**Visit note: robotic pool cleaner**

The customer supplies pool equipment to a large manufacturer, which sells it under its own label and reopens the price every year. It needs a corded, tracked robotic pool cleaner for private pools, so that owners needn't brush and vacuum floors and walls by hand. Volume is 60,000 a year. The robot, without control box and cable, may cost us €85 to make. They expect 2 % off each year, so special bought parts are unwelcome.

What it has to do:
- Clean floor and walls of a 10 by 5 m pool, up to 3 m deep, within a 2.5 hour cycle. Surfaces are liner, polyester and painted concrete; bare tile isn't required.
- Scrub and clear a path at least 150 mm wide, and draw in 10 m³ of water an hour.
- Hold 3 litres of debris (45 N wet), down to grains of 0.15 mm, behind at least 450 cm² of open filter area.
- Sink by itself and settle on its tracks.

Limits:
- At most 420 mm long, 330 wide and 340 high, for the carton and the shelf. At most 5.5 kg dry.
- One person lifts it out. Full of water it pulls 200 N on the hand, and it must empty itself while it hangs.
- Chlorinated or salt water up to 35 °C, and years of sun. Electrical parts sealed to IPX8 at 3 m.

It connects to the customer's poolside box: 30 V DC, 100 W, through 16.5 m of floating cable, 7 mm thick, with plus, minus and one signal core.

Owners must empty it, renew what wears by scrubbing, and clear a blocked water passage without opening anything sealed.

Our own shop moulds, mills, turns, bends sheet and assembles. Regular suppliers cover castings, stampings, extrusions, rubber, foam, sintered parts, springs, motors and circuit boards.

**Design reasoning**

**What a wall allows**

Three cases matter: driving on the floor, climbing a wall, and hanging full of water from a hand. The wall is the hardest. Ten cubic metres an hour is 2.8 kg/s. Through a 55 mm duct it moves at 1.2 m/s, so the jet pushes with about 3.3 N. That is all I have to press the tracks on, besides the suction at the inlet. So the robot may weigh only a few newtons under water. The body therefore floods, and closed-cell foam sets the remaining weight. I aim at 0.45 kg, or 4.4 N, an estimate still to be tested. The outlet points up and to the rear, so that its reaction both presses the robot on the wall and helps it climb. The margin is thin: the jet alone hardly carries 4.4 N, so the suction's pull and the tracks' grip must still be worked out.

The larger float, about 0.8 litres, stands in the middle and reaches high under the lid. With the air in the motor housing it lifts the centre of buoyancy over the centre of mass, which turns the robot onto its tracks as it sinks.

**One motor for two tracks**

A motor for each track would steer at will. It would also add a second gear motor of 0.41 kg and its driver, against a tight limit on mass and price. I use one 24 V planetary gear motor, 1.5 N m at 110 rpm, for both tracks and the brush. Steering comes from lost motion: the left drive pinion turns with its shaft, while the right one has a single lug and waits 275 degrees at each reversal. The left track meanwhile runs about 72 mm, and over 247 mm between the tracks the robot slews by some 17 degrees. A second float of 0.26 litres, right of centre, bends its path on walls. The price is that it covers the pool by chance, not by plan.

The motor drives a cross shaft through two equal hardened steel gears. Acetal pinions of 16 teeth drive 58-tooth rings inside the rear wheels, module 1.5. An external pair would need 55.5 mm between axes; the ring needs 31.5, and the gearing disappears into the wheel. The wheels get 1.5 × 58/16 = 5.4 N m. The need is far less: 4.4 N of weight and perhaps 10 N of cable drag at 54 mm make 0.8 N m, and the brush takes about 0.4. If one track jams, its pinion's teeth carry 125 N over 12 mm, about 23 N/mm² in bending. The controller holds the motor to 1 A, so that it goes no higher. The shaft's weakest section is the 7 mm nose at its cross pin's hole, at about 110 N/mm² in bending.

At 30 rpm the tracks run 10 m a minute. Floor and 3 m walls of the largest pool are 140 m², which a 0.17 m path covers once in 80 minutes. The cycle leaves nearly a second pass for overlaps.

The tracks are endless TPU loops, 40 mm wide. A tensioner on each side would cost a slide and a spring. Instead the wheels stretch the loop by 0.8 %. Teeth inside it engage the wheels, flanges stop it walking outward, and a rib on the chassis stops it walking inward.

The brush spans the room between the front wheels, 174 mm long. The right front wheel drives it through a double pinion, 1.39 times as fast as the wheel, so that it sweeps toward the inlet when the robot drives forward. Its skin is four equal TPE strips that hook into an acetal core, and the owner changes them by hand.

**The way of the dirt**

Water enters a slot 164 by 28 mm behind the brush, rises through a throat, lifts a rubber flap and drops its dirt in a basket. A tray underneath would have to be opened with the dripping robot upside down, so the basket lifts out from above, under a clear polycarbonate lid. It wraps round the pump in two wings. Its 16 windows give 498 cm² behind 100 micron polyester.

The pump motor stands upright behind the basket. That makes the robot tall, but the height limit allows it, and the water needs no extra bend. The impeller's blades have 48 mm pitch. At 2,800 rpm they would sweep 16 m³/h without slip, so the 10 asked for is 62 % of that. Fixed vanes above it take out the swirl. With its one screw out, the cowl unclips through the basket's well and the vanes lift out, which bares the impeller. Clips alone would let a hand reach the blades without a tool. Beside the screw the upper body's mould raises a warning to unplug the poolside box first, in letters 0.3 mm high that the model leaves out.

**Keeping two motors dry**

Both motors, the steel gears and one board share a single sealed housing. Die-cast aluminium would carry heat better, but it needs a coating against salt and costs more. The motors lose about 23 W. Through about 0.075 m² of 3 mm glass-filled polypropylene that costs only some 4 K; the still air inside costs more, so the pump motor has a thermal cut-out. The moulding can't hold a press fit for bearings and seals, so those seats are bored afterwards. A glass-filled nylon carrier holds both motors, which are screwed on before it goes in.

At 3 m the water presses the closure onto its O-ring with about 380 N. Each end of the cross shaft has a lip seal. The pump shaft, which turns 25 times as fast, has two with grease between them. Bearings, seals and O-rings are standard sizes that several makers sell.

The cable's anchor is screwed into a hatch at the rear. A loop of 370 mm leads to a sealed plug on the housing, long enough to let the base down with the plug still in. Inside, each lead has slack, so that it is plugged in before the housing is shut.

**Out of the water**

The hand hooks into a pocket 92 mm wide behind the nose. The robot then hangs nose up, and water leaves at the rear through three windows of 36 by 14 mm behind a rubber flap. The pump's suction holds that flap shut in use. With some 14 litres inside I expect 10 to 20 seconds. The 200 N pull puts roughly 130 N on each of the two front screws between body and chassis.

At this volume nearly everything else is injection moulded: ASA for most of what the sun reaches, acetal where parts run wet. The cross shaft, the axles and the screws are stainless. Left and right share their wheels, caps, tracks and brush core halves, and front and rear share one axle.

**Order of assembly**

The cable goes into the lower body first, then the float and the upper body, and that shell is screwed to the chassis. The motor housing is closed with motors and board inside, screwed to the base plate and plugged in, and the plate is screwed under the chassis. Vanes and cowl drop in from above, and a screw holds the cowl. Brush, axles, wheels, tracks and side covers follow, then basket and lid. Each wheel is held by one screw, which is reached through the hole in its cap.

**Against the brief**

The model that follows doesn't have the lighter pump motor, the smaller float, the larger basket and the longer brush blades yet; all four hold up its release.

- Size: met, about 371 by 294 by 308 mm over tracks, hub caps and cowl, against 420 by 330 by 340.
- Mass: missed. I estimate 6.1 kg against 5.5; the two motors alone weigh 1.4. The pump motor, 1.03 kg, must give way to a brushless one of at most 0.43, with a dearer driver, and the larger float must lose about 0.6 litres, or the robot won't sink. That only just reaches 5.5, so a first robot must be weighed, and tested for whether so small a float still turns it onto its tracks. The choice of motor, its mount, its shaft through the seals, the driver and the float's shape have still to be worked out.
- Path: met for width, with a 174 mm brush and a 164 mm inlet for 150 mm. Scrubbing is missed: the stretched track's lugs stand 53.1 mm from the axle and the blade tips 52.7, so on a hard flat floor they end 0.4 mm short. The blades must be 1.5 mm longer, and the floor must then bend them by 1.1 mm. How thin and soft they must be for that has still to be worked out; whether they then lift the front tracks is to be tested.
- Coverage within the cycle: not shown. Laid at random, 150/80 = 1.9 passes leave e^−1.9, or 15 %, of the surface untouched, and the slews of two successive reversals cancel. So reversals alone give no new headings: their pattern must be worked out together with the turns that the second float gives on walls, then tested.
- Flow, wall grip, sinking and settling on the tracks: to be tested.
- Debris: missed. The basket holds about 2.7 litres to its rim (2.3 over the step, 0.3 under it, 0.1 in the raised rear); only the room under the lid brings it to 3. The basket must grow by 0.4 litres, 0.1 of it to spare, into the room that the float gives up. Its shape waits for the float's, and the lid's wall and the rim gasket must follow it. The 45 N are met at its two lifting tabs, 40 mm wide and 2.5 thick: 22.5 N × 6.5 mm / 42 mm³ = 3.5 N/mm², where ABS bears some 40.
- Filter area: met, 498 cm² of the 450 asked.
- Grain size: met at the mesh, whose openings are 0.1 mm against 0.15. It isn't shown where the basket stands on the throat's collar: a gasket there, or the flatness needed, has to be worked out. Two slits 1.2 mm wide let air out from under the lid. In the wall over the basket's rim they would let a little dirt pass to the pump. So they open through the front of the lid's top, where the running pump draws pool water in and the hanging robot spills no dirt, at a small loss of flow at the inlet. How much air stays under the lid, and how much the pump draws in through them at the waterline, is to be tested.
- Power: met in steady running, 24 V × 3.5 A = 84 W for the motors, which leaves 16 of the 100 W for board and cable. The new pump motor's driver must keep its start within 100 W too.
- Lifting, emptying, IPX8, and life in sun, chlorine and salt: to be tested.
- Water at 35 °C: open. The heat step through the housing's air must be worked out, so that the cut-out doesn't end a cycle.
- Owner's service: met; basket, strips and impeller are reached without opening the sealed housing.
- Price: not costed; before release it must be, with the dearer driver, for €85 and 2 % off each year. The single traction motor, the plastic housing, the track without tensioner and the shared left and right parts serve it.

design.py (build123d, millimetres) builds the pieces and their assembly, and ends with product, the parts list, where each made piece names the folder of its shop programs. Its other words: bodies: what moves as one, the first standing still; joins: how the copies of a body hold; joints: a tree, each at 0 in the pose drawn; after: joints that move first; lifts_off: kept on by its weight, or free to be pulled out; couples: gears, screws, belts and cables; followers: pushed along until they touch; rolls: how it runs on the floor; springs: their two ends; cables: drawn only; order: each copy with the way it comes from, and how far; show: about six seconds of the product at work; comes_out: pulls right out; along: threaded on before the wire is fixed; pushed: stays until it is moved on; in_place: wound, tied or threaded where it sits; limbs: a latch, tab or flap that bends as part of its piece; carries: the load of its use; yearly: how many are made in a year; spec: the ratings, loads, sizes and flows of such a product; turn: leaves its place by turning; drives: what moves each axis. Part 1 of 4:

FILE: design.py
"""Tracked robotic pool cleaner. x runs to the robot's right, y forward to the brush, z up.
Wheels, gears and shafts are built about their own z, which is the robot's x."""
import math
from functools import cache

from build123d import *


WALL = 2.5  # shells, lid and covers
GAP = 0.25  # seams between them: the pump sucks through them
DRAFT = 1  # degrees, wherever the shape gives none
SHUT_OFF = 4  # degrees, where the halves of a mould shut on each other
COVE, TIGHT_COVE, ROOT = 1.25, 0.9, 0.7  # radii of inside corners: between walls, where a wall is too low for that, and at the roots of ribs
GATE_ROOM = 0.6  # depth of the pocket that faces the stub of a gate
FAR = 200  # cutting bodies reach this far from the middle
SCREW, PILOT, CLEAR, BOSS = 3.5, 2.8, 3.9, 7.5  # thread-forming screws and their holes
SMALL_PILOT, SMALL_CLEAR, SMALL_BOSS = 2.3, 3.3, 6  # the same for 2.9 screws

# Running gear
WHEELBASE = 260
REAR_R, FRONT_R = 57, 52  # over the lugs, and so the heights of the axles
REAR_Y, FRONT_Y = -WHEELBASE / 2, WHEELBASE / 2
CENTRES = math.hypot(WHEELBASE, REAR_R - FRONT_R)
RAKE = -math.degrees(math.atan((REAR_R - FRONT_R) / WHEELBASE))  # of the line through both axles
TRACK_X, TRACK_W = 103.5, 40  # inner edge, width
BAND, LUG_H, LUGS = 2.8, 2.7, 42
LUG_STEM, LUG_FORK, LUG_FLANK = 4, 13.5, 15
LUG_SLOT, LUG_SLOT_L, LUG_CROTCH = 7, 20, 2.4  # between the prongs: width, length, radius of its end
COG_X, COG_W, COG_H, COG_ROOT, COG_TIP = 117, 23, 3, 6, 4.4  # teeth inside the track
TRACK_COGS, REAR_COGS, FRONT_COGS = 77, 31, 28  # one pitch along the middle of the stretched band
TRACK_GRIP = 1.1  # the wheels stretch the track by so much in radius: 0.8 %, twice its moulding tolerance
TRACK_GUIDE = -66  # from this y a rib runs forward and round the front wheel, and keeps the cogs from walking inward
RIM_RIB, RIM_WALL = 3.2, 2.2
WHEEL_FLANGE = 2.3  # over the seat of the unstretched band
BEAD, BEAD_RAMP = 0.5, 35  # the hub cap snaps behind it; the ramp lets the wheel be stripped from its core
FACE_X = 147  # outer face of hub caps and side covers
CAP_X, HUB_HOLE = 144, 18  # seat of the hub cap, its recess
REAR_WEB_X, FRONT_WEB_X = 121.5, 116.5  # inner faces of the wheels' webs
HUB_X = (104, 127)
AXLE_D, AXLE_END, AXLE_CHAMFER, AXLE_TAP, AXLE_DRILL = 10, 128.3, 0.5, 14, (4.2, 17)  # tapped M5
AXLE_KNURL = (97.5, 102.5)  # in the chassis's right wall
BUSH_D, BUSH_L, BUSH_FLANGE, BUSH_T, BUSH_PLAY = 12, 8, 18, 1, 0.3
COVER_X, COVER_ENDS = 141.5, (-103, 109)  # its inner edge, y of its tips
COVER_SCREWS, COVER_BOSS_X = ((-57, 57), (63, 57)), 113  # y, z
COVER_SCOOP = (-58, 64, 35, 1.5)  # y of its ends, z, depth

# Gears
MODULE, GEAR_W, BACKLASH, GEAR_DRAFT = 1.5, 8, 0.3, 0.55
GRIP = 0.14  # interference of the bushes, which it puts in compression
RING_TEETH, PINION_TEETH, RING_COVE = 58, 16, 2.5
PINION_ROOT, PINION_RIM = MODULE * (PINION_TEETH / 2 - 1.25), 2  # radius at the foot of its teeth, and the wall under them
BLOCK_MODULE, BLOCK_TEETH, BLOCK_GEAR_X, BLOCK_HUB, SLIP = 2, 15, (55, 62.5, 68.5), 17, 0.05  # the steel pair in the motor block, with hardened teeth: hub and teeth start, teeth end
SET_SCREW = (4, 5)
SET_SCREW_X = (BLOCK_GEAR_X[0] + BLOCK_GEAR_X[1]) / 2
BRUSH_MODULE, HUB_TEETH, CLUSTER_TEETH, BRUSH_TEETH, GEAR_RIM = 2, 26, (13, 16), 23, 2.5
RING_X, HUB_GEAR_X, BRUSH_GEAR_X = 104.5, 103, 89.2  # inner faces
SHAFT_ANGLE = RAKE + 2 * 360 / RING_TEETH  # from the rear axle to the cross shaft
SHAFT_OFF = MODULE * (RING_TEETH - PINION_TEETH) / 2
SHAFT_Y, SHAFT_Z = REAR_Y + SHAFT_OFF * math.cos(math.radians(SHAFT_ANGLE)), REAR_R + SHAFT_OFF * math.sin(math.radians(SHAFT_ANGLE))
MOTOR_ANGLE = -4  # from the cross shaft to the gear motor
MOTOR_OFF = BLOCK_MODULE * BLOCK_TEETH
MOTOR_Y, MOTOR_Z = SHAFT_Y + MOTOR_OFF * math.cos(math.radians(MOTOR_ANGLE)), SHAFT_Z + MOTOR_OFF * math.sin(math.radians(MOTOR_ANGLE))
CLUSTER_OFF = BRUSH_MODULE * (HUB_TEETH + CLUSTER_TEETH[0]) / 2
CLUSTER_X = (89.8, 97.8, 100.3, 111)  # the brush pinion's inner gear, web and outer gear start here, and it ends
CLUSTER_Y, CLUSTER_Z = FRONT_Y - CLUSTER_OFF * math.cos(math.radians(RAKE)), FRONT_R - CLUSTER_OFF * math.sin(math.radians(RAKE))
CLUSTER_PIN, CLUSTER_HEAD, CLUSTER_BORE_X = (6, 22), (10, 2), (92.5, 107.2)  # it runs on a headed pin, whose knurled end holds in the bracket
BRACKET_R, BRACKET_MOUTH, BRACKET_EARS, BRACKET_BOSS = (15.8, 18.2), 47, (25, 140), (10.4, 115.3)  # wall; half its opening; radius and angle of the screws; diameter and end of the pin's boss
BRACKET_X = CLUSTER_X[3] + 0.5  # inner face of the cheek
# The cross shaft steps down outward, so that no bearing is pressed over a seal's track and no lip passes a sharp edge
SHAFT_BODY, SHAFT_D, SHAFT_TRACK, SHAFT_NOSE, SHAFT_END = 10, 8, 7.95, 7, 120  # the tracks lie within the 8 h11 of DIN 3760
JOURNAL = SHAFT_D + 0.008  # m5
PINION_X, DOG_X, DOG_PIN = (106, 118), 104.2, (3, 12)  # the pinions turn freely on the shaft, and cross pins drive them
DOG_R, DOG_FREE = (6.6, 9), 85  # left, right; lug and pin take this angle of the right pinion: at each reversal its track stands for the other 275 degrees, and the robot slews by 17
CLIP = (6, 12, 0.7)  # DIN 6799: groove, outside, thickness
CLIP_X = PINION_X[1] + 0.1
BODY_FLAT = (SHAFT_BODY - SHAFT_D) / 2  # the shaft gear slides on over a journal

# Brush
BRUSH_R, BRUSH_HALF, BRUSH_ROWS = FRONT_R + 0.7, 87, 16
STRIP_R, CORE_R, CORE_BORE, CORE_DRAFT, BLADE_T = 31.5, 29, 25.7, 0.8, (2.4, 1.4)
STRIPS, STRIP_GAP = 4, 0.3
VENT_D, VENTS_Z = 3, (26, 52)  # holes in the fine rows' notches and along a strip's middle: the core floods through them
HOOKS_Z, HOOK_L, HOOK_Y, HOOK_T, HOOK_BARB = (26, 52, 78), 12, 12.5, 3, 1  # a strip's hooks
HOOK_WINDOW, HOOK_LAND = 39, (10.8, 14)  # angle of their windows' outer ends in the drum; span of the square land that they catch on
BLADES, NOTCH, NOTCH_R = (7, 4), (7, 4), 35  # blades in alternate rows; a notch's width at tip and root, its root
DRUM_R, DRUM_WEB, DRUM_END = 45, BRUSH_GEAR_X - 2, 96.8
DRUM_SLOT, DRUM_HOLES = (17, 4.5), (6, 7, 13.5)  # half the angle and the width of the slots under the vents; count, diameter and radius of the holes in the end disc

# Chassis and base
DECK_Z, CHASSIS_X, CHASSIS_WALL = 105, 101, 3
INSIDE_X = (98.7, 97.5)  # the side walls' inner faces at the floor and at the hood's top
REAR_DRUM_R, REAR_DISC_R, FRONT_DISC_R, SPLIT_Z = DECK_Z - REAR_R, 52, 46, 52.5
HOOD = ((55, DECK_Z), (110, 123.5), (162, 110))  # y, z
DRUM_RIBS, HOOD_RIBS, RIB_PITCH = 5, 3, 41.5
SLOT = ((70.5, SPLIT_Z), (63.5, 60))  # x, z: drain slot in the rear drum
REAR_TAB, FRONT_TAB, TAB_X = (-102, -70, 115), (102, 126, 110), 114  # y from and to, z of the underside
OPENING = ((55, -122), (60.5, -114), (76, -114), (85.5, -85), (85.5, 68))  # x, y: for basket and pump
FLOOR_Z, BASE_R = REAR_R - REAR_DRUM_R, 26  # underside, and its rear edge
APRON_Y, BULKHEAD_Y = 70.5, -151
BASE_Y = APRON_Y - 0.7 - GAP  # the base plate's front edge
BODY_SCREWS = ((91, -45), (91, 45), (68, -122))
BODY_GATE, HOOD_GATE, SPRUE_POCKET = (91.5, 0), (0, 112), 9  # x, y of the sprues of lower body and chassis; diameter of the pocket that each finds in the other
BASE_GATE_W = 10  # on the base plate's front edge
BASE_SCREWS, BASE_WELL_Z = ((90, 15), (80, -153)), 84
THROAT_Y, THROAT_ROWS = 40, ((FLOOR_Z, 82, 14), (58, 60, 12))  # z, half length and half width of the passage
COLLAR = (72, 21.5)  # half length and half width of the wall round it that the basket stands on
THROAT_BEVEL, CHIMNEY_BEVEL = (1.7, 6), (2, 4)  # they lead the basket in from 4.9 off its place
BASKET_REST = (70, -20)  # x, y of the ribs under its wings
# The drain lies at the lowest point of the robot as it hangs from its handle: windows in the bulkhead, with a flap behind them
DRAINS_X, DRAIN_W, DRAIN_Z, RIVET_Z, RIVET_D = (-42, 0, 42), 36, (55, 69), 77, 4
BULKHEAD_T, BULKHEAD_DRAFT, WEEP = 3, 0.55, (20, 4)  # slots in the floor empty the drum
FLAP_T, FLAP_CLAMPED, FLAP_HOLE, SHEET_R = 1.5, 1.2, 6, 2
WASHER = (3.2, 9, 0.8)  # ISO 7093 M3

# Body: plan outlines at heights over the sloping seam
SEAM_Z, SEAM_SLOPE = 214.5, 8
RECESS_X, SHOULDER_X, BELLY_Y = 57, 64, 15
NOSE_X, NOSE_SWEEP = 115, 26  # the nose sweeps back by so much at this width
# height, y of the rear panel, y of the rear shoulders, x and y of the rear corner, x of the belly, x of the front corner, y of the nose, share of the sweep
SEAM_ROW = (0, -156, -166, 101.5, -150, 132, 115, 167, 1)
UPPER_ROWS = (SEAM_ROW, (38, -149, -157, 99.5, -142, 128.3, 112, 160, 0.9), (76, -134, -138, 95, -125, 119, 106, 142, 0.6))
FASCIA_ROW = (-85, -157, -167, 102.5, -151, 133, 116, 168, 1)
LOWER_ROWS = (SEAM_ROW, (-60, -154.5, -164.5, 98, -150, 128, 109, 165.5, 1), (-125, -152, -162, 90, -150, 118, 96, 163.5, 1))
CORNER_R, STEP_R, EDGE_R, CHANNEL_R = 9, 7, 3.5, 12
# Top: y, x of the channel's foot, x of the shoulder's crest, z of the channel, z of the crest
CROWN_ROWS = ((-180, 50, 64, 269, 278), (-90, 65, 78, 278, 287), (0, 70, 87, 277, 285), (85, 68, 86, 263.5, 272), (180, 58, 72, 235, 245))
SHOULDER_FALL = ((30, 7), (75, 30))  # outward from the crest: distance, drop
# Hand recess in front of the latch: z, y and half width of its back, half width at the nose
TROUGH_ROWS = ((206, 124, 49, 64), (229, 119, 57, 72), (274, 91, 69, 91))
TROUGH_LIFT = (-1, -0.4, 0)  # share of the wall by which each row rises on the inside
FASCIA, FASCIA_Y = ((59, 187), (79, 123), (99, 123), (111.5, 196), (111.5, 215)), 133  # x, z
# Handle arch: z, y and half width of its back, half width at the nose
ARCH_ROWS = ((100, 121, 73, 80), (156, 123, 56, 63), (179, 140, 50, 55))
POCKET_X, POCKET_Y, POCKET_Z = 46, (137, 158), 200.7  # in the arch's roof: the fingers hook behind the nose
# Underside of the belly: y and z at BELLY_X, from where it climbs outward
BELLY_REAR = ((-180, 186), (-132, 160), (-57, 128), (37, 109))
BELLY_FRONT = (BELLY_REAR[-1], (70, 121), (105, 133), (140, 124), (180, 98))
BELLY_X, BELLY_CLIMB = 103, 0.8
TAIL = ((-FAR, 210), (-128, 133))  # y, z: underside of the rear shoulders
# Skirt: z, y of the rear feet, x of their corner, y where the sides are widest, x there
SKIRT_ROWS = ((100, -130, 79, -45, 100.3), (185, -151, 86, -45, 104))
NICHE_X, NICHE_Y, NICHE_Z = 56, -125.5, 176  # under the rear panel
NOTCH_X, NOTCH_Z = 42, 115  # in the foot of the niche
NICHE_DIMPLE = (21, 27, 1.1)  # x, radius and depth of the two dimples over the notch
# Scoops in the flanks: y and z of each end, depth, rise of the short facet, rise of the long one
LOWER_SCOOP = ((-58, 190), (74, 171), 2.2, 5, -45)
UPPER_SCOOP = ((-50, 250), (90, 234), 2.2, -5, 26)
POSTS = ((40, -136.5, 257), (90, 122, 233))  # x, y, and z where the shells are screwed together
WELL_D, WELL_DRAFT = 8, 0.6
SEAM_KEYS = (-90, -5, 80)  # y of the ribs that line the shells up
# Floats of 60 g a litre, which leave 0.45 kg of weight under water, 0.15 kg of it on the front axle, and the buoyancy 10 mm over the centre of mass
FLOAT_PLAN, FLOAT_Z, FLOAT_POSTS = ((51.5, -42), (32.5, 8.5)), (50.5, 267.5), (18, -20, 90)  # in the basket's notch; x, y and top of its posts
SKEW_FLOAT, SKEW_Z, FLOAT_GRIP = ((28, -149), (92, -149), (102, -118), (107, -86), (44, -86), (28, -116)), (191, 256), 0.6  # off centre: it skews the path on walls
HATCH_Y, HATCH, ANCHOR_SCREWS, ANCHOR_T = -140.5, (46, 18.5), 28, 3  # in the niche's roof: the plug passes it, and the cable's anchor shuts it
GUARD_AT, GUARD_R, GUARD_TIP = (-138, 188), 21, 5  # y, z where the cable enters its anchor; the bend sleeve turns it to the rear

# Lid
LID_Y, HINGE_Z, HINGE_R, PIN_D, LID_TURN = -90, 284, 3.5, 3, 105  # rear edge and hinge
HINGE_X, EARS_X, EAR_W = (68, 98), (72, 88.5), 3.5
TAIL_X, TAIL_FACE, TAIL_L = (77.5, 81.1), 11, 20  # under the rear deck; it meets a wall when the lid is open: its span, its face from the pin, its length
LEDGE = ((-100, 269.5), (20, 267), (170, 237))  # y, z of the face that the lid lies on
LATCH_BAY, LATCH_BAY_X = ((77, 280), (79, 226), (122, 226), (153, 280)), 80  # y, z
LID_GATE = (0, LATCH_BAY[2][0] - 3.9)  # x, y: under its front lip
ISLAND, ISLAND_R = ((51, LID_Y - 6), (49, -75), (37, -40)), 12  # x, y: the lid's notch round the outlet
TRIM = ((68, 72), (86, 80), (97, 58), (103, 10), (112, 10), (111, 65), (105, 110), (82, 121), (69, 96))  # x, y
TRIM_T, TRIM_PEGS, PEG_D = 1.8, (96, 92), 4
PEG_PLAY, PEG_SLOT = 0.2, 6.4  # the right peg places the trim; the left one lies in a slot, as the two mouldings shrink apart
DAM_Y = (74.8, 76.4)  # wall across the lid that keeps the suction from the latch's bay
AIR_SLIT = (86, 1.2, (48, 60))  # x, width, y of its ends: one on each side of the lid's top lets the air out, and the pump draws pool water in
WINDOW_X, WINDOW_Y, WINDOW_RIM = 43, (101.5, 116), (2.2, 1.2)  # for the fingers, in the lid's sloping front; width and height of its bead
BADGE, BADGE_R, BADGE_SINK = ((20.5, -33), (13.5, -1)), 7, 0.6  # x, y: the seat of the maker's badge
LATCH_Y, LATCH_Z, LATCH_X, LATCH_TURN = 86, 246, 41, 17  # its pivot, half width and travel
LATCH_RIBS, LATCH_PITCH, LATCH_LUG = 10, 6.5, LATCH_X - 4.8
LATCH_TAIL = 6.5  # behind the pivot; it rests against the lid
KEEPER_X, KEEPER_Y, KEEPER_Z = 30, 88, (234.2, 237)  # the shelf in the shut bay that it hooks under
LATCH_HOOK = KEEPER_Z[0] - 0.2 - LATCH_Z  # its catching face, from the pivot
SPRING_Y, SPRING_D, SPRING_WIRE, SPRING_FREE, SPRING_Z = 95, 7, 0.7, 16, (243, 255)

# Outlet
PUMP_Y, BORE, VANES = -86, 55, 10
DUCT_Z, VANE_Z, GUIDE_HUB = (208, 273), 242, (20, 13, 265)  # the duct ends in its flange; the hub's diameters and top
GUIDE_FLANGE, GUIDE_KEY = 66.4, (4, 35.2)  # it drops into a collar of the upper body; width and reach of its key
TONGUE, TONGUE_Z = ((46, -98), (46, -87), (65, -87), (32.5, 7)), 271  # x, y: the float's cover under the lid
TONGUE_RIBS = (((22, 23.4), (-36, 4)), ((23, 37), (-14, -12.6)))  # spans in x and y
TONGUE_SCREWS = ((0, -47.5), (35.5, -66), (-35.5, -66))
LEG_X, LEG_W, LEG_BARB = (37, 38.6), 12, 0.7  # the cowl clips under the cover, and is released through the basket's well to clear the impeller
COWL_FLANGE, COWL_SINK, COWL_T = ((32, -131), (42, -90), (31, -49), (0, -43)), 1, 2
COWL_SCREW = (0, -129)  # x, y: behind the mouth; with it, only a tool bares the impeller
HOOD_ROWS = ((-50, 20, 278), (-64, 28.5, 290), (-80, 32, 300), (-96, 32.5, 307.5), (-122, 30, 316))  # y, half width, top
MOUTH = ((-131, 276), (-114.5, 279.3), (-92, 309))  # y, z: the cheeks run out on the flange
HOOD_BLEND, HOOD_PIP = 3.5, ((-52, 279), (-60.5, 288))  # radius at the hood's foot; y, z of the little rib on its front
IMPELLER_Z, IMPELLER_HUB, IMPELLER_BLADES, BLADE_SWEEP, BLADE_PITCH = (220, 236), 16, 3, 90, 48

# Basket
RIM_Z, RIM_RISE, BASKET_Z, STEP = 252, 14, 52, (-29, 100)  # rim at the front, its rise to the rear, floor, y and z of the step over the motor block
BASKET_TOP = ((65, -72), (98, -72), (98, 71), (35, 10))  # x, y: a wing's corners, the front corner, the notch's tip
BASKET_FOOT = ((68, -67), (78, -67), (78, 64), (38, 14))
BASKET_WALL, MESH_T, CHIMNEY_Z = 2, 0.3, 85
RIM_W, RIM_R, RIM_FOAM, RIM_SQUEEZE = 4.2, 3.5, 4, 1.2  # a foam gasket on the rim, which the lid's wall presses
SIDE_WINDOWS = (((-58, -4), (112, 170)), ((2, 56), (112, 170)), ((-58, -4), (176, 238)), ((2, 56), (176, 238)), ((-16, 56), (64, 106)))  # y, z
FRONT_WINDOWS = tuple((x, z) for x in ((-72, -27), (-22, 22), (27, 72)) for z in ((98, 170), (176, 238)))
FLAP_SCREWS = tuple((x, THROAT_Y - 12.2) for x in (-42, 0, 42))
FLAP_HINGE = FLAP_SCREWS[0][1] + 5.5
GRIP_Y, GRIP_X, FINGER_X = (0, 40), 104.5, 119  # the tabs that it is lifted by, and the room for fingers beside them

# Motor block
BOX_X, BOX_Y, BOX_Z, BOX_R, BOX_WALL = 79.5, (-118.5, -47.5), (40, 95), 6, 3  # inside, at the flange
FLANGE_W, FLANGE_T, FLANGE_OFF, FLANGE_BOSS_Z, FLANGE_ENDS = 15, 4.5, 11, 50.5, (-120, -78, -48)
BOX_RING = (3.6, 3.5, 4.6, 2.6)  # O-ring 145 x 3.5, squeezed by 0.9: its middle outside the room, cord, width and depth of its groove
GROOVE_R = 0.5  # in the corners of that groove
TRAY_Z, BOARD_Z, BOARD_T = 16.5, 25, 1.6
BOARD_AT, BOARD_SIZE, BOARD_R, BOARD_HOLES = (12, -83), (120, 58), 2, (110, 48)
BOARD_PLUGS = {"supply": (-34, -21), "pump": (-12, -21), "traction": (-52, 0)}  # on the board
BLOCK_SCREWS = ((55, -139), (55, -26))
BEARING_D, BEARING_W, BEARING_X = 22, 7, 85  # 608
SEAL_D, SEAL_W, SEAL_X, NECK_D = 24, 7, 93, 30  # DIN 3760 AS 8 x 24 x 7: the bearing passes its seat, and it stops on a shoulder
SEAT_D = BEARING_D - 0.05  # as bored
CARRIER_Z, CARRIER_T, CARRIER_SCREWS, CHEEK_X = 86, 3, ((72.5, -56), (72.5, -110)), 50
CARRIER_Y, CARRIER_RIB, GUSSETS_Y = (-117.4, -48.6), (2.2, 7.5, 66), (-91.3, -49.7)  # its edges; thickness, height and half length of its ribs
PUMP_D, PUMP_L, PUMP_BOSS, PUMP_HOLES, PUMP_TAGS = 57, 95, 22, 20, (8, -21)
PUMP_NOSE = 6  # the pump shaft's end, with a flat
TOWER_Z, TOWER_R, GUARD_RIBS = CARRIER_Z + PUMP_L + 1, 29.5, 15
SEAL_Z, SEAL_MOUTH = TOWER_Z + BOX_WALL, TOWER_Z + BOX_WALL + 2 * SEAL_W + 1  # two seals in tandem, with grease between them
MOTOR_D, MOTOR_GEAR, MOTOR_CAN, MOTOR_BOSS, MOTOR_PCD, MOTOR_TAP, MOTOR_SHAFT, MOTOR_FLAT = 36, 39.5, 57, 22, 28, 7, 20, 1
SOCKET_AT, SOCKET, SOCKET_Z, SOCKET_T, SOCKET_SCREWS, PLUG_SCREWS = (-54, -101), (20, 10), 107, 2.5, 12.5, 18.5
SOCKET_RING = (1.9, 2, 2.6, 1.5)  # O-ring 18 x 2, as BOX_RING
DESICCANT_AT, DESICCANT = (30, -83), (50, 30, 6)  # in a pen under the board
CABLE_D = 7


# ---------------------------------------------------------------- features

UP, DOWN, RIGHT, LEFT, BEHIND = (0, 0, 1), (0, 0, -1), (1, 0, 0), (-1, 0, 0), (0, -1, 0)


def tan(degrees):
    return math.tan(math.radians(degrees))


def polar(radius, degrees):
    return radius * math.cos(math.radians(degrees)), radius * math.sin(math.radians(degrees))


def mirrored(points):
    """A right half outline, closed by its mirror image."""
    return list(points) + [(-a, b) for a, b in reversed(points) if a]


def both(*places):
    """Places on the right, and the same on the left."""
    return [(side * p[0], *p[1:]) for p in places for side in (1, -1)]


def pair(*solids):
    """Features on the right, and their mirror images."""
    return [s for solid in solids for s in (solid, solid.mirror(Plane.YZ))]


def across(y):
    """The plane at y, with x to the right and z up; its normal points to the rear."""
    return Plane.XZ.offset(-y)


def level(z):
    return Plane.XY.offset(z)


def outline(points, radius=0, grow=0):
    with BuildSketch() as sketch:
        with BuildLine():
            Polyline(*points, close=True)
        make_face()
        if grow:
            offset(amount=grow, kind=Kind.INTERSECTION)
        if radius:
            fillet(sketch.vertices(), radius)
    return sketch.sketch


def corners(a, b):
    """The rectangle over the spans a and b."""
    return [(a[0], b[0]), (a[1], b[0]), (a[1], b[1]), (a[0], b[1])]


def prism(plane, sketch, depth):
    """A sketch on a plane, extruded along the plane's normal."""
    return Solid.extrude((plane * sketch).face(), plane.z_dir * depth)


def slab(points, half=FAR, radius=0, grow=0):
    """A side outline (y, z), extruded across the robot."""
    return prism(Plane.YZ.offset(-half), outline(points, radius, grow), 2 * half)


def block(x, y, z):
    return prism(level(z[0]), outline(corners(x, y)), z[1] - z[0])


def lofted(sections, ruled=True):
    return Solid.make_loft([s.face().outer_wire() for s in sections], ruled)


def drafted(plane, points, depth, radius=0, draft=DRAFT):
    """An outline on a plane that narrows by its draft over the depth, to either side of the plane."""
    solid = prism(plane, outline(points, radius), depth)
    sides = [face for face in solid.faces() if abs(face.normal_at().dot(plane.z_dir)) < 0.5]
    return solid.draft(sides, plane, draft if depth > 0 else -draft)


def turned(points, at=(0, 0, 0), axis=UP):
    """An outline (radius, length) revolved about an axis."""
    with BuildPart() as part:
        with BuildSketch(Plane.XZ):
            add(outline(points))
        revolve(axis=Axis.Z)
    return part.solid().moved(Plane(at, z_dir=axis).location)


def post(at, d, length, axis=UP, draft=DRAFT):
    """A round boss or hole: d across where it starts, narrowing along the axis by its draft."""
    return turned([(0, 0), (d / 2, 0), (d / 2 - length * tan(draft), length), (0, length)], at, axis)


def pin(at, d, length, axis=UP):
    return post(at, d, length, axis, 0)


def pilot(at, length, axis=UP, d=PILOT):
    """The hole for a thread-forming screw, with its lead-in."""
    return turned([(0, -0.5), (d / 2 + 0.5, -0.5), (d / 2 + 0.5, 0), (d / 2, 0.6), (d / 2 - length * tan(0.6), length), (0, length)], at, axis)


def around(solid, count, start=0):
    return [solid.rotate(Axis.Z, start + k * 360 / count) for k in range(count)]


def inside_corners(part, longer=0, turn=45, among=None):
    """The edges, over a length, in which two faces of a part meet in a hollow and turn by more than an angle."""
    normals, found = {}, ShapeList()
    wanted = {edge for edge in (part.edges() if among is None else among) if edge.length > longer}
    for face in part.faces():
        for edge in [edge for edge in face.edges() if edge in wanted]:
            normal = face.normal_at(edge @ 0.5)
            other = normals.setdefault(edge, normal)
            if normal.get_angle(other) > turn and other.cross(normal).dot(edge % 0.5) > 0:
                found.append(edge)
    return found


def new_corners(builder, longer=0, turn=45):
    """Those of them that the last feature has made."""
    return inside_corners(builder.part, longer, turn, builder.edges(Select.LAST))


def corners_between(part, low, high, longer=0):
    """Those of them that lie between two heights."""
    return inside_corners(part, longer, among=part.edges().filter_by_position(Axis.Z, low, high))


def radius_at(edge):
    """How far an edge's middle lies from the z axis."""
    return math.hypot((edge @ 0.5).X, (edge @ 0.5).Y)


def tooth_outline(module, count, inner, less=0):
    """Involute teeth of 20 degrees with one on +x, so much smaller all round; inner: the room inside a ring gear."""
    pitch = module * count / 2
    base = pitch * math.cos(math.radians(20))
    root, tip = (pitch - down * module - less for down in ((0.85, -1.25) if inner else (1.25, -1)))
    thick = math.pi * module / 2 + (BACKLASH if inner else -BACKLASH) / 2 - 2 * less
    involute = lambda r: math.sqrt((r / base) ** 2 - 1) - math.acos(base / r)
    half = lambda r: math.degrees(thick / (2 * pitch) + involute(pitch) - involute(max(r, base)))
    flank = [max(root, base), pitch, tip]
    with BuildLine() as tooth:
        for side in (-1, 1):
            ThreePointArc(*[polar(r, side * half(r)) for r in flank])
            if root < base:
                Line(polar(root, side * half(root)), polar(base, side * half(base)))
        Line(polar(tip, -half(tip)), polar(tip, half(tip)))
        Line(polar(root, half(root)), polar(root, 360 / count - half(root)))
    with BuildSketch() as gear:
        make_face([edge for side in tooth.edges() for edge in around(side, count)])
    return gear.sketch


def teeth(module, count, start, end, inner=False):
    """Moulded teeth that are wider than GEAR_W narrow from start to end by their draft."""
    width = abs(end - start)
    if width <= GEAR_W + 0.01:
        return prism(level(min(start, end)), tooth_outline(module, count, inner), width)
    less = width * tan(GEAR_DRAFT)
    return lofted([level(z) * tooth_outline(module, count, inner, share * less - inner * less) for z, share in ((start, 0), (end, 1))])


def running_bore(d, start, end):
    """A moulded bore that runs on a pin d across. It is drafted from its middle, where the mould's two pins meet."""
    r, more = d / 2 + 0.08, (end - start) / 2 * tan(0.55)
    return turned([(0, start), (r + more, start), (r, (start + end) / 2), (r + more, end), (0, end)])


def sector(radii, angles, z):
    """Part of a ring, over the spans given."""
    with BuildPart() as part:
        with BuildSketch(Plane.XZ.rotated((0, 0, angles[0]))):
            add(outline(corners(radii, z)))
        revolve(axis=Axis.Z, revolution_arc=angles[1] - angles[0])
    return part.solid()


def flatted(d, z, length, flat):
    """A round with a flat toward +x."""
    with BuildPart() as part:
        with BuildSketch(level(z)):
            Circle(d / 2)
            with Locations((d - flat, 0)):
                Rectangle(d, d, mode=Mode.SUBTRACT)
        extrude(amount=length)
    return part.solid()


def seam_z(y):
    return SEAM_Z - y * tan(SEAM_SLOPE)


def seam_plane(height=0):
    return Plane((0, 0, SEAM_Z + height), x_dir=RIGHT, z_dir=(0, tan(SEAM_SLOPE), 1))


def under_seam(height):
    return slab([(-2 * FAR, 0), (2 * FAR, 0), (2 * FAR, seam_z(2 * FAR) + height), (-2 * FAR, seam_z(-2 * FAR) + height)], 2 * FAR)


# ---------------------------------------------------------------- outer forms
# Each form is a solid that lies "inset" inside the outer face: a shell is form(0) less form(WALL).


@cache
def hull_ring(row, inset):
    height, panel, shoulder, corner_x, corner_y, belly_x, front_x, nose, sweep = row
    stretch = 1 / math.cos(math.radians(SEAM_SLOPE))
    rear = [(RECESS_X + 0.6 * inset, panel + inset), (SHOULDER_X + 0.6 * inset, shoulder + 1.1 * inset), (corner_x - 0.85 * inset, corner_y + 0.75 * inset)]
    front = [(k / 4 * (front_x - inset), nose - inset - sweep * (NOSE_SWEEP - 0.1 * inset) * (abs(k) / 4 * front_x / NOSE_X) ** 3.5) for k in range(4, -5, -1)]
    rear, front = ([(x, y * stretch) for x, y in points] for points in (rear, front))
    with BuildSketch(seam_plane(height)) as ring:
        with BuildLine():
            Polyline(*[(-x, y) for x, y in reversed(rear)], *rear)
            ThreePointArc(rear[-1], (belly_x - inset, BELLY_Y), front[0])
            Spline(*front)
            ThreePointArc(front[-1], (inset - belly_x, BELLY_Y), (-rear[-1][0], rear[-1][1]))
        make_face()
        fillet([v for v in ring.vertices() if abs(v.X) > SHOULDER_X + 10], CORNER_R - inset)
        fillet([v for v in ring.vertices() if abs(abs(v.X) - rear[1][0]) < 0.01], STEP_R - inset)
        fillet([v for v in ring.vertices() if abs(abs(v.X) - rear[0][0]) < 0.01], STEP_R - WALL + inset)
    return ring.sketch


def flank_x(rows, y, z):
    """Half the body's width at y and z."""
    heights = [row[0] for row in rows]
    weights = [math.prod((z - seam_z(y) - b) / (a - b) for b in heights if b != a) for a in heights]
    _, _, _, corner_x, corner_y, belly_x, front_x, nose, sweep = (sum(w * v for w, v in zip(weights, column)) for column in zip(*rows))
    spots = ((corner_y, corner_x), (BELLY_Y, belly_x), (nose - sweep * NOSE_SWEEP * (front_x / NOSE_X) ** 3.5, front_x))
    return sum(x * math.prod((y - b) / (a - b) for b, _ in spots if b != a) for a, x in spots)


def scoops(rows, scoop, inset):
    (y0, z0), (y1, z1), depth, short, long = scoop
    sections = []
    for share, deep in ((-0.12, -0.55), (0.5, 1), (1.12, -0.55)):
        y, z = y0 + share * (y1 - y0), z0 + share * (z1 - z0)
        x = flank_x(rows, y, z) - deep * depth - inset
        z += math.copysign(0.4 * inset, short)
        sections.append(across(y) * outline([(x, z), (x + 3 * depth, z + 3 * short), (x + 20, z), (x + 20, z + long), (x - 0.025 * abs(long), z + long)]))
    return pair(lofted(sections, ruled=False))


@cache
def crown():
    """All that lies under the top: a channel between two shoulders."""
    sections = []
    for y, foot, crest, floor, top in CROWN_ROWS:
        fall = [(crest + out, top - drop) for out, drop in SHOULDER_FALL]
        with BuildSketch(across(y)) as section:
            with BuildLine():
                ThreePointArc((-foot, floor), (0, floor + 1.5), (foot, floor))
                for side in (1, -1):
                    Line((side * foot, floor), (side * crest, top))
                    ThreePointArc((side * crest, top), *[(side * x, z) for x, z in fall])
                Polyline(fall[-1], (fall[-1][0], 60), (-fall[-1][0], 60), (-fall[-1][0], fall[-1][1]))
            make_face()
            fillet([v for v in section.vertices() if abs(v.X) < crest + 1], CHANNEL_R)
        sections.append(section.sketch)
    return lofted(sections, ruled=False)


def under_crown(inset):
    return crown().moved(Pos(0, 0, -1.05 * inset))


def nose_recess(rows, inset, lift):
    sections = []
    for (z, back, narrow, wide), up in zip(rows, lift):
        sections.append(level(z + up * inset) * outline(mirrored([(narrow + 1.05 * inset, back - 1.1 * inset), (wide + 1.05 * inset, 180)]), 3 + inset))
    return lofted(sections)


@cache
def top_form(inset):
    """Upper body and lid as one solid."""
    with BuildPart() as form:
        add(lofted([hull_ring(row, inset) for row in UPPER_ROWS], ruled=False))
        add(under_crown(inset), mode=Mode.INTERSECT)
        if not inset:
            high = [e for e in form.edges() if min(v.Z - seam_z(v.Y) for v in e.vertices()) > 20]
            fillet([e for e in high if e.length < FAR or abs((e @ 0.5).X) > CHASSIS_X], EDGE_R)
        add(lofted([hull_ring(row, inset) for row in (FASCIA_ROW, SEAM_ROW)]))
        add(nose_recess(TROUGH_ROWS, inset, TROUGH_LIFT), mode=Mode.SUBTRACT)
        add(scoops(UPPER_ROWS, UPPER_SCOOP, inset), mode=Mode.SUBTRACT)
    return form.part


def lid_ledge(grow):
    """All that lies over the face that the lid rests on, with the latch's bay, grown by so much."""
    (y0, z0), (y1, z1), (y2, z2) = LEDGE
    with BuildPart() as room:
        with BuildSketch(Plane.YZ):
            with BuildLine():
                ThreePointArc((y0, z0 - grow), (y1, z1 - grow), (y2, z2 - grow))
                Polyline((y2, z2 - grow), (FAR, z2 - grow), (FAR, 320), (-FAR, 320), (-FAR, z0 - grow), (y0, z0 - grow))
            make_face()
        extrude(amount=FAR, both=True)
        add(lofted([level(z) * outline(corners((-x - grow, x + grow), (0, FAR))) for z, x in ((215, LATCH_BAY_X - 1), (290, LATCH_BAY_X + 1))]) & slab(LATCH_BAY, grow=grow))
    return room.part


def lid_room(grow):
    """What the lid takes of the top form."""
    plan = [(ISLAND[-1][0] - 0.7 * grow, ISLAND[-1][1] - grow), (ISLAND[1][0] - grow, ISLAND[1][1]), (ISLAND[0][0] - grow, LID_Y - grow), (150, LID_Y - grow), (150, 165)]
    sections = []
    for z in (220, 300):
        more = (z - HINGE_Z) * tan(DRAFT)
        with BuildSketch() as section:
            add(outline(mirrored(plan), 0, more))
            fillet([v for v in section.vertices() if abs(v.X) < ISLAND[-1][0] + 3], ISLAND_R - grow - more)
        sections.append(level(z) * section.sketch)
    return lid_ledge(grow) & lofted(sections)


def hinge_bays(grow):
    """Notches in the rear deck for the lid's knuckles."""
    plan = corners((HINGE_X[0] - grow, HINGE_X[1] + grow), (LID_Y - HINGE_R - grow, LID_Y + 2))
    return pair(drafted(level(LEDGE[0][1] + 2 - grow), plan, 30, 0, -DRAFT))


def fascia_room(grow):
    """The upper body's front, which reaches down past the seam on both sides of the handle."""
    return prism(across(FAR + 50), outline(mirrored(FASCIA), 3 + grow, grow), FAR + 50 - FASCIA_Y + grow)


def cowl_plan(grow):
    rear, side, front, tip = COWL_FLANGE
    with BuildSketch() as plan:
        with BuildLine():
            for way in (1, -1):
                ThreePointArc(*[(way * (x + grow), y + up * grow) for (x, y), up in ((rear, -1), (side, 0), (front, 1))])
            ThreePointArc((front[0] + grow, front[1] + grow), (0, tip[1] + grow), (-front[0] - grow, front[1] + grow))
            ThreePointArc((rear[0] + grow, rear[1] - grow), (0, rear[1] - 2 - grow), (-rear[0] - grow, rear[1] - grow))
        make_face()
        fillet(plan.vertices(), 7 + grow)
    return plan.sketch


@cache
def upper_form(inset):
    with BuildPart() as form:
        add(top_form(inset))
        add(lid_room(GAP + inset), mode=Mode.SUBTRACT)
        add(hinge_bays(GAP + inset), mode=Mode.SUBTRACT)
    return form.part


def belly(inset):
    """All that lies over the belly's underside."""
    sections = []
    for x in (-150, -SHOULDER_X, SHOULDER_X, 150):
        up = (abs(x) - BELLY_X) * BELLY_CLIMB + 1.4 * inset
        rear, front = ([(y, z + up) for y, z in points] for points in (BELLY_REAR, BELLY_FRONT))
        with BuildSketch(Plane.YZ.offset(x)) as section:
            with BuildLine():
                Spline(*rear)
                Spline(*front)
                Polyline(front[-1], (front[-1][0], 300), (rear[0][0], 300), rear[0])
            make_face()
        sections.append(section.sketch)
    with BuildPart() as form:
        add(lofted(sections))
        add(slab([*[(y, z + 1.45 * inset) for y, z in TAIL], (-100, 0), (-FAR, 0)]), mode=Mode.SUBTRACT)
    return form.part


def skirt(inset):
    sections = []
    for z, foot, corner, waist, wide in SKIRT_ROWS:
        with BuildSketch(level(z)) as section:
            add(outline(mirrored([(corner - inset, foot + inset), (wide - inset, waist), (wide - inset, 112 - inset)])))
            fillet([v for v in section.vertices() if v.Y < waist - 1], CORNER_R - inset)
            fillet([v for v in section.vertices() if abs(v.Y - waist) < 0.01], 150 - inset)
        sections.append(section.sketch)
    return lofted(sections)


def deck_line(up):
    """The chassis's top from the rear axle forward, raised by so much."""
    hood = [(y - 0.2 * up * (k == 0), z + up) for k, (y, z) in enumerate(HOOD)]
    arc = ThreePointArc(*hood)
    end = arc @ 1 + (arc % 1) * 40
    Line(hood[-1], end)
    Line((REAR_Y, DECK_Z + up), hood[0])
    return (REAR_Y, DECK_Z + up), (end.X, end.Y)


def under_deck(up):
    with BuildPart() as form:
        with BuildSketch(Plane.YZ):
            with BuildLine():
                start, end = deck_line(up)
                Polyline(end, (end[0], 0), (-FAR, 0), (-FAR, start[1]), start)
            make_face()
        extrude(amount=FAR, both=True)
    return form.part


@cache
def lower_form(inset):
    with BuildPart() as form:
        add(lofted([hull_ring(row, inset) for row in LOWER_ROWS], ruled=False))
        add(belly(inset), mode=Mode.INTERSECT)
        add(skirt(inset))
        add(under_deck(inset), mode=Mode.SUBTRACT)
        add(nose_recess(ARCH_ROWS, inset, (0, 0.4, 1)), mode=Mode.SUBTRACT)
        add(drafted(level(NICHE_Z + inset), corners((-NICHE_X - inset, NICHE_X + inset), (-FAR, NICHE_Y - 1 + inset)), -80, 2 + inset, -0.7), mode=Mode.SUBTRACT)
        add(scoops(LOWER_ROWS, LOWER_SCOOP, inset), mode=Mode.SUBTRACT)
    return form.part


# ---------------------------------------------------------------- body


def basket_plan(z):
    """The basket's outline at a height: two wings beside the pump."""
    share = (z - BASKET_Z) / (RIM_Z - BASKET_Z)
    wing, rear, front, tip = ((a + share * (c - a), b + share * (d - b)) for (a, b), (c, d) in zip(BASKET_FOOT, BASKET_TOP))
    return mirrored([tip, wing, rear, front])


def rim_z(y):
    _, (_, rear), (_, front), _ = BASKET_TOP
    return RIM_Z + RIM_RISE * (front - y) / (front - rear)


def under_rim(up):
    return slab([(-FAR, 0), (FAR, 0), (FAR, rim_z(FAR) + up), (-FAR, rim_z(-FAR) + up)])


def rim_plane(up):
    """The plane of the basket's rim, raised by so much."""
    return Plane((0, 0, rim_z(0) + up), x_dir=RIGHT, z_dir=(0, rim_z(0) - rim_z(1), 1))


def rim_corners():
    """The basket's outline in that plane."""
    stretch = math.hypot(1, rim_z(0) - rim_z(1))
    return [(x, y * stretch) for x, y in (basket_plan(rim_z(y))[k] for k, (_, y) in enumerate(basket_plan(RIM_Z)))]


def rim_outline(grow):
    return outline(rim_corners(), RIM_R, grow)


def well(x, y, z, inset):
    """A screw well under a post of the lower body."""
    return post((x, y, z - WALL + inset), WELL_D + 2 * inset, z - DECK_Z + 10, DOWN, -WELL_DRAFT)


def basket_opening():
    (_, rear), (side, _), (_, front), _ = BASKET_TOP
    notch, side = TONGUE[2][0] + 2, side + 5
    plan = [(notch, LID_Y + 1), (notch, rear - 4), (side, rear - 4), (side, GRIP_Y[0] - 9), (FINGER_X, GRIP_Y[0] - 3), (FINGER_X, GRIP_Y[1] + 3), (side, GRIP_Y[1] + 9), (side, front + 3.5)]
    return prism(level(250), outline(mirrored(plan), 1.5), TONGUE_Z + 3 - 250)

def tail_slots(top):
    """The lid's tails swing in them, as far as the stop. Their sides lean, as the mould shuts along them."""
    sides = [(x + way * (0.45 + (top - z) * tan(SHUT_OFF)), z) for x, way, heights in zip(TAIL_X, (-1, 1), ((250, top), (top, 250))) for z in heights]
    return pair(prism(across(0), outline(sides), FAR) & drafted(level(250), corners((0, FAR), (LID_Y - TAIL_L - 3, LID_Y + TAIL_FACE + 0.15)), top - 250, 0, 0.55))


def gate_notch():
    """In the floor of the latch's bay, under the lid's gate. It is open to the front, where the keeper's slide leaves."""
    (x, y), floor = LID_GATE, LATCH_BAY[2][1] - GAP
    return drafted(level(floor - GATE_ROOM), corners((x - 2, x + 2), (y - 2, 2 * FAR)), 1, 0, -30)


def guide_seat():
    """The room for the flow guide's duct, flange and key, and for the cowl's legs."""
    high = DUCT_Z[1]
    seat = [pin((0, 0, 250), BORE + 6.4, 40), post((0, 0, high), GUIDE_FLANGE + 0.3, 15, UP, -DRAFT), drafted(level(high), corners((-GUIDE_KEY[0] / 2 - 0.15, GUIDE_KEY[0] / 2 + 0.15), (-GUIDE_KEY[1] - GATE_ROOM, 0)), 15, 0, -DRAFT)]
    return [solid.moved(Pos(0, PUMP_Y)) for solid in seat] + leg_slots(GUIDE_FLANGE / 2 + 3, LEG_X[1] + LEG_BARB + 0.2)


def leg_slots(inner, outer):
    return pair(block((inner, outer), (PUMP_Y - LEG_W / 2 - 0.3, PUMP_Y + LEG_W / 2 + 0.3), (260, 285)))


@cache
def make_upper_body():
    with BuildPart() as part:
        add(upper_form(0))
        add(under_seam(GAP) - fascia_room(0), mode=Mode.SUBTRACT)
        add(upper_form(WALL), mode=Mode.SUBTRACT)
        # inside corners are rounded under the skin and in the latch's bay
        inner = new_corners(part, 7)
        bay = [edge for edge in inside_corners(part.part, 20) if edge not in inner and edge.center().Y > 0 and edge.center().Z > TROUGH_ROWS[0][0] + 15]
        fillet([edge for edge in inner if edge.center().Y < 0 or edge.length > 25] + bay, COVE)
        fillet(corners_between(part.part, TROUGH_ROWS[0][0] - 0.1, TROUGH_ROWS[0][0] + 0.1), COVE)  # round the hand recess's floor
        # the lid's stops: a wall under the ledge, between two cheeks
        stop = drafted(level(LEDGE[0][1] - 0.5), corners((TAIL_X[0] - 4, TAIL_X[1] + 4), (LID_Y - 6, LID_Y + TAIL_FACE + 2.9)), HINGE_Z - TAIL_L - LEDGE[0][1] - 0.5)
        # the latch's keeper
        back, (low, high) = LATCH_BAY[0][0], KEEPER_Z
        add([*pair(stop), slab([(back, low - 0.2), (KEEPER_Y, low), (KEEPER_Y, high - 1.5), (KEEPER_Y - 1.5, high), (back, high + 0.2)], KEEPER_X)])
        fillet(corners_between(part.part, low - 1, high + 1, KEEPER_X).filter_by_position(Axis.X, -1, 1), COVE)
        # seat of the cowl; slots of the lid's tails and opening for the basket
        deck = block((-FAR, FAR), (-FAR, LID_Y - 9), (240, 300)) - under_crown(WALL - 0.3)
        slots = [slot - deck for slot in tail_slots(HINGE_Z - 1)]
        add([prism(level(260), cowl_plan(GAP), 30) - under_crown(COWL_SINK), *slots, basket_opening(), gate_notch()], mode=Mode.SUBTRACT)
        # collar of the flow guide, and bosses of the float's cover and the lower body
        under = [post((0, PUMP_Y, TONGUE_Z), GUIDE_FLANGE + 4.8, 15, UP, -DRAFT), post((0, PUMP_Y - GUIDE_KEY[1] + 2, TONGUE_Z), GUIDE_KEY[0] + 5, 15, UP, -DRAFT)]
        collar = (Part() + under + [post((x, y, TONGUE_Z), SMALL_BOSS, 15, UP, -DRAFT) for x, y in TONGUE_SCREWS]) & under_crown(2)
        add([collar, *pair(*[post(at, BOSS, 25, UP, -DRAFT) & upper_form(WALL / 2) for at in POSTS])])
        fillet(new_corners(part), ROOT)
        # hinge ears
        with BuildSketch() as ear:
            add(outline([(LID_Y - 5.8, LEDGE[0][1] - 0.5), (LID_Y + HINGE_R + 0.4, LEDGE[0][1] - 0.5), (LID_Y + HINGE_R, HINGE_Z + HINGE_R), (LID_Y - 5.3, HINGE_Z + HINGE_R)]))
            fillet(ear.vertices().group_by(Axis.Y)[-1], HINGE_R - 0.2)
        # the boss of the cowl's screw ends flat, inside the skin
        low = TONGUE_Z - 7
        boss = post((*COWL_SCREW, low), SMALL_BOSS, crown_z(*COWL_SCREW, 1.75) - low, UP, -DRAFT)
        add(pair(*[prism(Plane.YZ.offset(x), ear.sketch, EAR_W) & drafted(level(268), corners((x, x + EAR_W), (-110, -70)), 25, 0, 0.7) for x in EARS_X]) + [boss])
        pilots = [pilot((x, y, TONGUE_Z), 12, UP, SMALL_PILOT) for x, y in TONGUE_SCREWS] + pair(*[pilot(at, 25) & upper_form(WALL) for at in POSTS])
        pilots.append(pilot((*COWL_SCREW, crown_z(*COWL_SCREW, COWL_SINK - 0.3)), 9, DOWN, SMALL_PILOT))
        add(guide_seat() + hinge_pins(PIN_D) + pilots, mode=Mode.SUBTRACT)
    return part.part


def hinge_pins(d):
    return pair(pin((EARS_X[0] - 1, LID_Y, HINGE_Z), d, FAR, RIGHT))


def seam_key(y):
    """A rib that rises into the upper body."""
    x, z = flank_x(LOWER_ROWS, y, seam_z(y)) - WALL, seam_z(y)
    key = outline([(x + 1, z - 0.5), (x - 0.7, z - 0.5), (x - 1.2, z + 4), (x - 3.2, z + 4), (x - 5.2, z - 100), (x + 1, z - 100)])
    return prism(across(y + 2), key, 4) & drafted(level(z + 5), corners((0, FAR), (y - 0.5, y + 0.5)), -110, 0, -0.6)


def niche_notch():
    return prism(across(NICHE_Y + 8), outline(mirrored([(NOTCH_X + 6, DECK_Z - 1), (NOTCH_X - 4, NOTCH_Z)])), 12)


def finger_pocket(inset):
    return drafted(level(POCKET_Z + inset), corners((-POCKET_X - inset, POCKET_X + inset), (POCKET_Y[0] - inset, POCKET_Y[1] + inset)), ARCH_ROWS[2][0] - 6 - POCKET_Z - inset, 5 + inset, -DRAFT)


def pocket_cove():
    """The rounded root of the finger pocket's wall on the arch's roof, where the robot hangs."""
    roof, back = ARCH_ROWS[2][0] + WALL, ARCH_ROWS[2][1]
    with BuildPart() as cove:
        add(finger_pocket(WALL))
        add(prism(level(roof - 1), outline(corners((-POCKET_X, POCKET_X), POCKET_Y), 8, 4), 1))
        fillet(inside_corners(cove.part), TIGHT_COVE)
        add(block((-FAR, FAR), (back + 2, FAR), (roof - 1, roof + 2)), mode=Mode.INTERSECT)
    return cove.part


def hatch_plan(grow):
    return outline(corners((-HATCH[0] / 2, HATCH[0] / 2), (HATCH_Y - HATCH[1] / 2, HATCH_Y + HATCH[1] / 2)), 4 + grow, grow)


def hatch(grow):
    return lofted([level(z) * hatch_plan(grow + more) for z, more in ((NICHE_Z - 1, 0.25), (NICHE_Z + 12, 0))])


@cache
def make_lower_body():
    x, r, deep = NICHE_DIMPLE
    with BuildPart() as part:
        add(lower_form(0))
        fillet(inside_corners(part.part, turn=37), COVE)
        add(lower_form(WALL), mode=Mode.SUBTRACT)
        fillet(new_corners(part, 5, 37), TIGHT_COVE)
        add([fascia_room(GAP), niche_notch(), *pair(post((x, NICHE_Y - 0.3 + deep - r, NOTCH_Z - 0.5), 2 * r, 10, UP, 9))], mode=Mode.SUBTRACT)
        # a land inside the seam shuts it against the pump
        add(prism(seam_plane(-0.5), seam_plane(0).to_local_coords(hull_ring(SEAM_ROW, 1) - hull_ring(SEAM_ROW, WALL - 0.3)), (0.5 + GAP) * math.cos(math.radians(SEAM_SLOPE))) - fascia_room(GAP))
        add(finger_pocket(WALL) - block((-FAR, FAR), (0, FAR), (0, ARCH_ROWS[2][0] - 2)) - nose_recess(ARCH_ROWS, 0, (0, 0, 0)) + pocket_cove())
        # opening for basket and pump, room for the chassis's gate, screw wells and bosses, ribs, and the cable's hatch with its frame
        add([finger_pocket(0), prism(level(95), outline(mirrored(OPENING), 3), 25), post((*HOOD_GATE, HOOD[1][1] - 1), SPRUE_POCKET, 3) & under_deck(GATE_ROOM)], mode=Mode.SUBTRACT)
        fillet(corners_between(part.part, POCKET_Z - 0.1, POCKET_Z + 0.1).filter_by_position(Axis.X, -POCKET_X, POCKET_X), COVE)
        inside = [well(*at, WALL) for at in POSTS] + [seam_key(y) for y in SEAM_KEYS]
        add(pair(*(Compound(inside) & lower_room(WALL / 2)).solids()))
        add([post((x, y, DECK_Z + 1), BOSS + 0.4, 12) for x, y in both(*BODY_SCREWS)])
        fillet(new_corners(part), TIGHT_COVE)
        holes = [well(x, y, z, 0) + pin((x, y, z - 5), CLEAR, 6) for x, y, z in POSTS] + [pilot((x, y, DECK_Z), 14) for x, y in BODY_SCREWS]
        roof = NICHE_Z + 1
        add(drafted(level(roof), corners((-HATCH[0] / 2 - 2.4, HATCH[0] / 2 + 2.4), (-FAR, HATCH_Y + HATCH[1] / 2 + 2.4)), 9, 5) & lower_room(WALL / 2))
        fillet(new_corners(part), ROOT)
        add(pair(post((ANCHOR_SCREWS, HATCH_Y, roof), BOSS + 0.3, 12), drafted(level(roof), corners((HATCH[0] / 2, POSTS[0][0] - 3), (HATCH_Y - 1, HATCH_Y + 1)), 9)))
        add([*pair(*holes, pilot((ANCHOR_SCREWS, HATCH_Y, NICHE_Z), 14)), hatch(0)], mode=Mode.SUBTRACT)
    return part.part


@cache
def lower_room(inset):
    """The lower form, with all that lies over the seam."""
    with BuildPart() as room:
        add(lower_form(inset))
        add(block((-FAR, FAR), (-FAR, FAR), (150, 330)) - under_seam(-0.4))
    return room.part


def crown_z(x, y, inset=0):
    return max(p.Z for p, _ in under_crown(inset).find_intersection_points(Axis((x, y, 0), UP)))


def latch_pins(d):
    return pair(pin((LATCH_X - 9, LATCH_Y, LATCH_Z), d, FAR, RIGHT))


def tail_outline():
    """y, z of a tail of the shut lid, which goes on as a rib to the basket's wall."""
    foot, tip, back = ((LID_Y + a + c, HINGE_Z + b + d) for (a, b), (c, d) in ((polar(face, -LID_TURN), polar(down, -90 - LID_TURN)) for face, down in ((TAIL_FACE, 0), (TAIL_FACE, TAIL_L), (TAIL_FACE - 2.5, TAIL_L))))
    return [foot, tip, back, (LID_Y - HINGE_R - 0.05, HINGE_Z - 1.7), (LID_Y - HINGE_R + 0.1, HINGE_Z + 0.4), (LID_Y + 1, HINGE_Z + 1), (LID_Y + 1, HINGE_Z + 5), (BASKET_TOP[1][1], HINGE_Z + 5), (BASKET_TOP[1][1], HINGE_Z - 4)]


def air_slits():
    """They run straight up through the lid's top, so that the mould's core forms them."""
    x, wide, ends = AIR_SLIT
    return pair(drafted(level(crown_z(x, ends[1], WALL) - 1), corners((x - wide / 2, x + wide / 2), ends), 12, 0, 0.55))


@cache
def make_lid():
    with BuildPart() as part:
        add(top_form(0))
        add(lid_room(0), mode=Mode.INTERSECT)
        add(top_form(WALL), mode=Mode.SUBTRACT)
        fillet(new_corners(part, turn=33), COVE)
        # the wall that presses the gasket on the basket's rim
        rim = [basket_plan(rim_z(y))[k] for k, (_, y) in enumerate(basket_plan(RIM_Z))]
        walls = [lofted([level(z) * outline(rim, RIM_R, side * half) for z, half in ((RIM_Z - 1, 0.65), (290, 1.05))]) for side in (1, -1)]
        add((walls[0] - walls[1] - under_rim(RIM_FOAM - RIM_SQUEEZE)) & under_crown(WALL / 2))
        fillet(new_corners(part), ROOT)
        add(drafted(level(285), corners((-FAR, FAR), (DAM_Y[0] - 0.2, DAM_Y[1] + 0.2)), -35, 0, 0.55) & top_form(WALL / 2) & lid_ledge(0))
        fillet(new_corners(part), ROOT)
        window, (wide, high) = corners((-WINDOW_X, WINDOW_X), WINDOW_Y), WINDOW_RIM
        trough = nose_recess(TROUGH_ROWS, 0, (0, 0, 0))
        bead = (prism(level(225), outline(window, 5 + wide, wide), 45) & trough.moved(Pos(0, -1, 0)) & under_crown(0.2)) - trough.moved(Pos(0, high, 0))
        badge = prism(level(270), outline(mirrored(BADGE), BADGE_R), 20) - under_crown(BADGE_SINK)
        add([badge, *pair(block(HINGE_X, (LID_Y - 5, LID_Y + 1), (260, 300)))], mode=Mode.SUBTRACT)
        # knuckles
        add([bead, *pair(pin((HINGE_X[0], LID_Y, HINGE_Z), 2 * HINGE_R, HINGE_X[1] - HINGE_X[0], RIGHT))])
        foot = [(LID_Y + 1, HINGE_Z + 0.4), (LID_Y + HINGE_R - 0.1, HINGE_Z + 0.4), (LID_Y + HINGE_R + 0.5, HINGE_Z - 10), (LID_Y + 1, HINGE_Z - 10)]
        tail = slab(tail_outline()) & drafted(level(HINGE_Z + 6), corners(TAIL_X, (-FAR, 0)), -25, 0, 0.55) & under_crown(WALL / 2)
        foot = prism(Plane.YZ.offset(HINGE_X[0]), outline(foot), EARS_X[0] - HINGE_X[0]) - under_crown(WALL / 2)
        ear_slots = pair(*[block((x - 0.3, x + EAR_W + 0.3), (LID_Y - 5, LID_Y + HINGE_R + 1.5), (270, 300)) for x in EARS_X])
        # ears, rest stops and spring seat of the latch
        with BuildSketch() as ear:
            with Locations((LATCH_Y, LATCH_Z)):
                Circle(4)
            add(outline([(LATCH_Y - LATCH_TAIL - 1, LATCH_Z), (LATCH_Y + 4, LATCH_Z), (LATCH_Y + 5, 275), (LATCH_Y - LATCH_TAIL - 2, 275)]))
        cheek = prism(Plane.YZ.offset(LATCH_X), ear.sketch, 4) & drafted(level(275), corners((LATCH_X, LATCH_X + 3.6), (70, 100)), -35, 0, 0.6)
        stop = drafted(level(LATCH_Z + 1.6), corners((LATCH_LUG + 0.5, LATCH_X + 2), (LATCH_Y - LATCH_TAIL - 0.3, LATCH_Y - 4.4)), 25, 0, -0.55)
        spring_seat = post((0, SPRING_Y, SPRING_Z[1]), SPRING_D + 0.5, 8, UP, -DRAFT) + post((0, SPRING_Y, SPRING_Z[1] + 0.5), SPRING_D - 2 * SPRING_WIRE - 0.2, 3, DOWN, 3)
        add([*pair(foot, tail, (cheek + stop) & under_crown(WALL / 2)), spring_seat & top_form(WALL / 2)])
        pin_holes = hinge_pins(PIN_D + 0.2) + [p & block((-60, 60), (0, FAR), (0, 300)) for p in latch_pins(PIN_D + 0.2)]
        hollow = (post((0, SPRING_Y, SPRING_Z[1] - 3), 3.2, 14) & under_crown(WALL - 0.4)) - nose_recess(TROUGH_ROWS, WALL - 0.4, TROUGH_LIFT)
        right, left = both(TRIM_PEGS)
        with BuildSketch(level(260)):
            with Locations(right):
                Circle((PEG_D + PEG_PLAY) / 2)
            with Locations(left):
                SlotOverall(PEG_SLOT, PEG_D + PEG_PLAY)
        peg_holes = extrude(amount=20, mode=Mode.PRIVATE)
        add([prism(level(225), outline(window, 5), 45), *ear_slots, *pin_holes, hollow, peg_holes, *air_slits()], mode=Mode.SUBTRACT)
    return part.part


@cache
def make_lid_trim():
    with BuildPart() as part:
        add(prism(level(240), outline(mirrored(TRIM), 2.5), 60))
        add(under_crown(-TRIM_T), mode=Mode.INTERSECT)
        add(under_crown(0), mode=Mode.SUBTRACT)
        for x, y in both(TRIM_PEGS):
            add(pin((x, y, crown_z(x, y) - 2.5), PEG_D, 3.4))
    return part.part


def latch_width():
    """The latch's back wall, between its lugs."""
    return prism(across(20), outline(mirrored([(LATCH_LUG - 0.2 + (z - 1) * tan(SHUT_OFF), z) for z in (1, LATCH_HOOK - 7)])), 40)
